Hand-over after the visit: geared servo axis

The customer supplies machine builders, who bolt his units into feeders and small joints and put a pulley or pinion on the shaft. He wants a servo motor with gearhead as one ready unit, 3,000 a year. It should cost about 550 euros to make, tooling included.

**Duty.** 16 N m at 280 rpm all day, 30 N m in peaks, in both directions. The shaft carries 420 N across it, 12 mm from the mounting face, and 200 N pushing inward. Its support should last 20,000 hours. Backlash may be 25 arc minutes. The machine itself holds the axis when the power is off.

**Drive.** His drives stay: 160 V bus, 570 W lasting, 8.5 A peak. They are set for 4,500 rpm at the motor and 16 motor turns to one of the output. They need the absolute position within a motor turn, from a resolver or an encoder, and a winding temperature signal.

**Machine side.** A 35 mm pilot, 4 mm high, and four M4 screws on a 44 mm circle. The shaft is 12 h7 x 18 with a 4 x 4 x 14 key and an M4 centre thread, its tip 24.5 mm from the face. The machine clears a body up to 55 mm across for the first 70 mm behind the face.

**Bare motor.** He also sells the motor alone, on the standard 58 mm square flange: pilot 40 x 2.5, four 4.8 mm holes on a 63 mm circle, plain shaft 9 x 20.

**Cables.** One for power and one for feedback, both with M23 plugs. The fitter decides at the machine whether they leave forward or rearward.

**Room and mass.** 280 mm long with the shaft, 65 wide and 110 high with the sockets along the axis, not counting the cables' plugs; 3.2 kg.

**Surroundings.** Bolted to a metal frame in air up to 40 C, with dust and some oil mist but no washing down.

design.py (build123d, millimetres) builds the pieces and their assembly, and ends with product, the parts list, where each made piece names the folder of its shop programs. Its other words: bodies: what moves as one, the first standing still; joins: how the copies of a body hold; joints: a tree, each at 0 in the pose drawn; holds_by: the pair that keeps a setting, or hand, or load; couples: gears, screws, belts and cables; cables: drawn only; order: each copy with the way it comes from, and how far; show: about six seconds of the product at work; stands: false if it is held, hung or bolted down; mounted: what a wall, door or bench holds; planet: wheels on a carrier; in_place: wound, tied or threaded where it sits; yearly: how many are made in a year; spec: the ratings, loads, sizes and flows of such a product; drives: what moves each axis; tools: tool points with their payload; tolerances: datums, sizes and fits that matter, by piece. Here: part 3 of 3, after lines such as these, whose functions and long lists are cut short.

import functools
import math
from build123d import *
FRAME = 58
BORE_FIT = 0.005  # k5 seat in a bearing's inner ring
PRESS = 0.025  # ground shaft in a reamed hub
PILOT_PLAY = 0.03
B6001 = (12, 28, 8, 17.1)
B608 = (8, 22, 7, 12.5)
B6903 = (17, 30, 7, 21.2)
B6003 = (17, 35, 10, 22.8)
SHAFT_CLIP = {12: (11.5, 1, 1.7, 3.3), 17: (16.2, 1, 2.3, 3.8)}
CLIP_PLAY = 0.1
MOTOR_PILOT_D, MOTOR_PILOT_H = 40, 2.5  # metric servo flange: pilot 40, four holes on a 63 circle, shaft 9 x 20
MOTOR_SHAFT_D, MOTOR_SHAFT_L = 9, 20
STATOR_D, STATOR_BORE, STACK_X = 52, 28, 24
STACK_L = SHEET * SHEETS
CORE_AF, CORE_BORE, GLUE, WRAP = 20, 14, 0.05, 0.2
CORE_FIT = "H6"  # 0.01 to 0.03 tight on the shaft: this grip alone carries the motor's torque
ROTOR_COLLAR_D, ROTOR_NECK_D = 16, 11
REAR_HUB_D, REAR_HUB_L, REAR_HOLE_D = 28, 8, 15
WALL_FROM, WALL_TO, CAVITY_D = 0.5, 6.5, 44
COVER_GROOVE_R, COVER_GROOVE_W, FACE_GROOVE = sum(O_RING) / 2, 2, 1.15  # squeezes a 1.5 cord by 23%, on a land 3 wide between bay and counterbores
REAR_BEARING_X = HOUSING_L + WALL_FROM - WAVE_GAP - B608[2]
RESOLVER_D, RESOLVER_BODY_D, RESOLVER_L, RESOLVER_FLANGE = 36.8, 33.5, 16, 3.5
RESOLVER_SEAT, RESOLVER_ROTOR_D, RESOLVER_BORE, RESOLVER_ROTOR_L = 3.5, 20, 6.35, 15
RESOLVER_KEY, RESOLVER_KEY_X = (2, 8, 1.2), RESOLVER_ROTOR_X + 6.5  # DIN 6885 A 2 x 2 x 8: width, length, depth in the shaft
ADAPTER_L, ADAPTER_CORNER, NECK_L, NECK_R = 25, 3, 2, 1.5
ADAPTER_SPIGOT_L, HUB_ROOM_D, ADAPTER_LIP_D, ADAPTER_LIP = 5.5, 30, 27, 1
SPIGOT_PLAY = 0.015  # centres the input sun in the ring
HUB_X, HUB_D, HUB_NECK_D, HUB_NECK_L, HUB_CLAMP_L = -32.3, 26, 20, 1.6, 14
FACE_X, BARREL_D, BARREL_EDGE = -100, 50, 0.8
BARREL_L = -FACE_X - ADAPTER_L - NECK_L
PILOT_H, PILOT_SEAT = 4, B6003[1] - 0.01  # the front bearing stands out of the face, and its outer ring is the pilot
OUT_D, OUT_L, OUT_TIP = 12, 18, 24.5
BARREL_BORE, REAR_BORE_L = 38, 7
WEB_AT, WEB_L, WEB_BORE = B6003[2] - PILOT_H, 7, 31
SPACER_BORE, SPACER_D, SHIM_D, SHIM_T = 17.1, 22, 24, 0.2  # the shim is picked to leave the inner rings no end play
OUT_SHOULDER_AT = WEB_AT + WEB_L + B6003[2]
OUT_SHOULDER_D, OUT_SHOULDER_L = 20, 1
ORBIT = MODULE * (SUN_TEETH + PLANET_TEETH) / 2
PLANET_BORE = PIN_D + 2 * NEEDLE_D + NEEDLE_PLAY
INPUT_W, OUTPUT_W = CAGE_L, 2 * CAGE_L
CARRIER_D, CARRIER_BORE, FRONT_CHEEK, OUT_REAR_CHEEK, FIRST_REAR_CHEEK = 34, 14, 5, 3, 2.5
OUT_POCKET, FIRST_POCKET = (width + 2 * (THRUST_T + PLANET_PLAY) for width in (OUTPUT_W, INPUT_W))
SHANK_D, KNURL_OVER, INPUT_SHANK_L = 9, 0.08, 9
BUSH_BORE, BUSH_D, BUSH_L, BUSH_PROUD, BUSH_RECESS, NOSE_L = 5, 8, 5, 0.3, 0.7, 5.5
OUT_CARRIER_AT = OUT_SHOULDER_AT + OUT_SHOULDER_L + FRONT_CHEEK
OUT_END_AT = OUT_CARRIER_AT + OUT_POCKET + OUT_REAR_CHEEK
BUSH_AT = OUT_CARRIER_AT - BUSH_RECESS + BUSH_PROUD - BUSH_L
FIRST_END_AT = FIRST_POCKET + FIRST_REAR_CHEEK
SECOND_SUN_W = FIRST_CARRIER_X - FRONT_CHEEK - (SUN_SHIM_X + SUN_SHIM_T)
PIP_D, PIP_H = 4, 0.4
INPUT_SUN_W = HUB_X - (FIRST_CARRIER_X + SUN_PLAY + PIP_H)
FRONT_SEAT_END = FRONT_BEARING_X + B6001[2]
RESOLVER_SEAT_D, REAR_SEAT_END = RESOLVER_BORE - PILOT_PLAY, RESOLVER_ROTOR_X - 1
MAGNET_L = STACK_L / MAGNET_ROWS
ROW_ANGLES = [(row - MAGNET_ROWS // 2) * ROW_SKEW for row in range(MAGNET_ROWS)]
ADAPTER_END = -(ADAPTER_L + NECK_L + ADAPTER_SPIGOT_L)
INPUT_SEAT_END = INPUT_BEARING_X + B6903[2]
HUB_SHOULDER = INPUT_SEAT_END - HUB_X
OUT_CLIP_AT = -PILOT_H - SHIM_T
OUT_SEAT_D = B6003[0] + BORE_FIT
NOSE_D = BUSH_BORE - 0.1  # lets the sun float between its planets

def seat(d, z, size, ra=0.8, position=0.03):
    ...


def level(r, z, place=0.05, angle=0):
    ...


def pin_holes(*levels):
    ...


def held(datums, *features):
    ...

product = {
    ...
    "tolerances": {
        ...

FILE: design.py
        "Rear housing": held([(FRAME / 2 - 1.5, 0, 0), (STATOR_D / 2, 0, -0.5)], seat(STATOR_D - PILOT_PLAY, -0.5, "js7"), seat(B608[1], -REAR_HUB_L / 2, "H6"),
                             seat(RESOLVER_D, RESOLVER_SEAT + 1, "H7", position=0.04), level(REAR_HOLE_D / 2 + 2, WALL_FROM)),
        "Rear cover": held([(FRAME / 2 - 1, 0, 0)], level(COVER_GROOVE_R, FACE_GROOVE)),
        "Rotor shaft": held([(ROTOR_COLLAR_D / 2 - 1, 0, FRONT_SEAT_END), (B6001[0] / 2, 0, FRONT_SEAT_END - 2)], seat(B6001[0] + BORE_FIT, FRONT_SEAT_END - 2, "js5", position=0.01),
                            seat(B608[0] + BORE_FIT, REAR_BEARING_X + 2, "js5", position=0.01), seat(MOTOR_SHAFT_D, -MOTOR_SHAFT_L / 2, "h6", position=0.01),
                            seat(CORE_BORE + PRESS, STACK_X + STACK_L / 2, "js5"), seat(RESOLVER_SEAT_D, RESOLVER_KEY_X, "js8", position=0.04), level(ROTOR_NECK_D / 2 - 0.8, REAR_BEARING_X)),
        "Rotor core": held([(CORE_AF / 2 - 1, 0, 0), (CORE_BORE / 2, 0, STACK_L / 2)], seat(CORE_BORE, STACK_L / 2, CORE_FIT),
                           *[level(CORE_AF / 2, (row + 0.5) * MAGNET_L, angle=angle) for row, angle in enumerate(ROW_ANGLES)]),
        "Adapter": held([(FRAME / 2 - 1, 0, 0), (MOTOR_PILOT_D / 2, 0, -1.5)], seat(MOTOR_PILOT_D, -1.5, "H7", position=0.025), seat(B6903[1], INPUT_SEAT_END - 2, "H6", position=0.025),
                        seat(BARREL_BORE - SPIGOT_PLAY, ADAPTER_END + 2, "js6", position=0.025), level(BARREL_D / 2 - 2, -ADAPTER_L - NECK_L, angle=45), level(ADAPTER_LIP_D / 2 + 0.7, INPUT_SEAT_END)),
        "Clamp hub": held([(HUB_NECK_D / 2 - 0.7, 0, HUB_SHOULDER), (B6903[0] / 2, 0, HUB_SHOULDER - 2)], seat(B6903[0], HUB_SHOULDER - 2, "js5", position=0.01),
                          seat(MOTOR_SHAFT_D, HUB_SHOULDER - 2, "H6", position=0.01), level(SHANK_D / 2 + 2, 0)),
        "Input sun": held([(SHANK_D / 2 + 0.5, 0, 0), (SHANK_D / 2, 0, INPUT_SHANK_L / 2)], seat(SHANK_D + PRESS, INPUT_SHANK_L / 2, "js5", position=0.01), level(1, -INPUT_SUN_W - PIP_H)),
        "Second sun": held([(SHANK_D / 2 + 0.5, 0, 0), (NOSE_D / 2, 0, -SECOND_SUN_W - 2)], seat(NOSE_D, -SECOND_SUN_W - 2, "h7", 0.4), level(1, FRONT_CHEEK), level(NOSE_D / 2 + 1, -SECOND_SUN_W)),
        # JS6 on 8.01 is G6 on 8.
        **{name: held([(PLANET_BORE / 2 + 0.8, 0, 0), (PLANET_BORE / 2, 0, width / 2)], seat(PLANET_BORE, width / 2, "JS6", 0.2, 0.01), level(PLANET_BORE / 2 + 0.8, width, 0.04))
           for name, width in (("Input planet", INPUT_W), ("Output planet", OUTPUT_W))},
        "First carrier": held([(CARRIER_BORE / 2, 0, -FRONT_CHEEK), (SHANK_D / 2, 0, -2)], seat(SHANK_D, -2, "H7", position=0.02), *pin_holes(-2, FIRST_END_AT - 1.2),
                              level(ORBIT + 4, 0, angle=90), level(ORBIT + 4, FIRST_POCKET, angle=90), level(ORBIT, FIRST_END_AT, 0.1, 30)),
        "Output shaft": held([(OUT_SHOULDER_D / 2 - 0.5, 0, OUT_SHOULDER_AT), (B6003[0] / 2, 0, OUT_SHOULDER_AT - 2)], seat(OUT_SEAT_D, WEB_AT, "js5", 0.4, 0.01), seat(OUT_D, OUT_L - OUT_TIP - 1, "h7", position=0.02),
                             seat(BUSH_D, BUSH_AT + 2, "H7"), *pin_holes(OUT_CARRIER_AT - 1.5, OUT_END_AT - 1.5), level(BUSH_D / 2 - 0.25, BUSH_AT), level(B6003[0] / 2 - 0.2, OUT_CLIP_AT - SHAFT_CLIP[17][1] - CLIP_PLAY),
                             level(ORBIT + 4, OUT_CARRIER_AT, angle=90), level(ORBIT + 4, OUT_CARRIER_AT + OUT_POCKET, angle=90), level(ORBIT, OUT_END_AT, 0.1, 30)),
        "Ring barrel": held([(WEB_BORE / 2 + 1, 0, WEB_AT + WEB_L), (B6003[1] / 2, 0, OUT_SHOULDER_AT - 4)], seat(B6003[1], OUT_SHOULDER_AT - 4, "JS6", position=0.01),
                            seat(PILOT_SEAT, WEB_AT / 2, "JS6", position=0.015), seat(BARREL_BORE, BARREL_L - 2, "H6", position=0.015), level(WEB_BORE / 2 + 1, WEB_AT, 0.025),
                            level(BARREL_D / 2 - 2, BARREL_L, angle=45)),
        "Bearing spacer": held([(SPACER_D / 2 - 1, 0, 0)], level(SPACER_D / 2 - 1, WEB_L, 0.025)),
    },
    "stands": False,
    "mounted": ["Ring barrel-1"],  # by four M4 screws of the machine that it drives
}
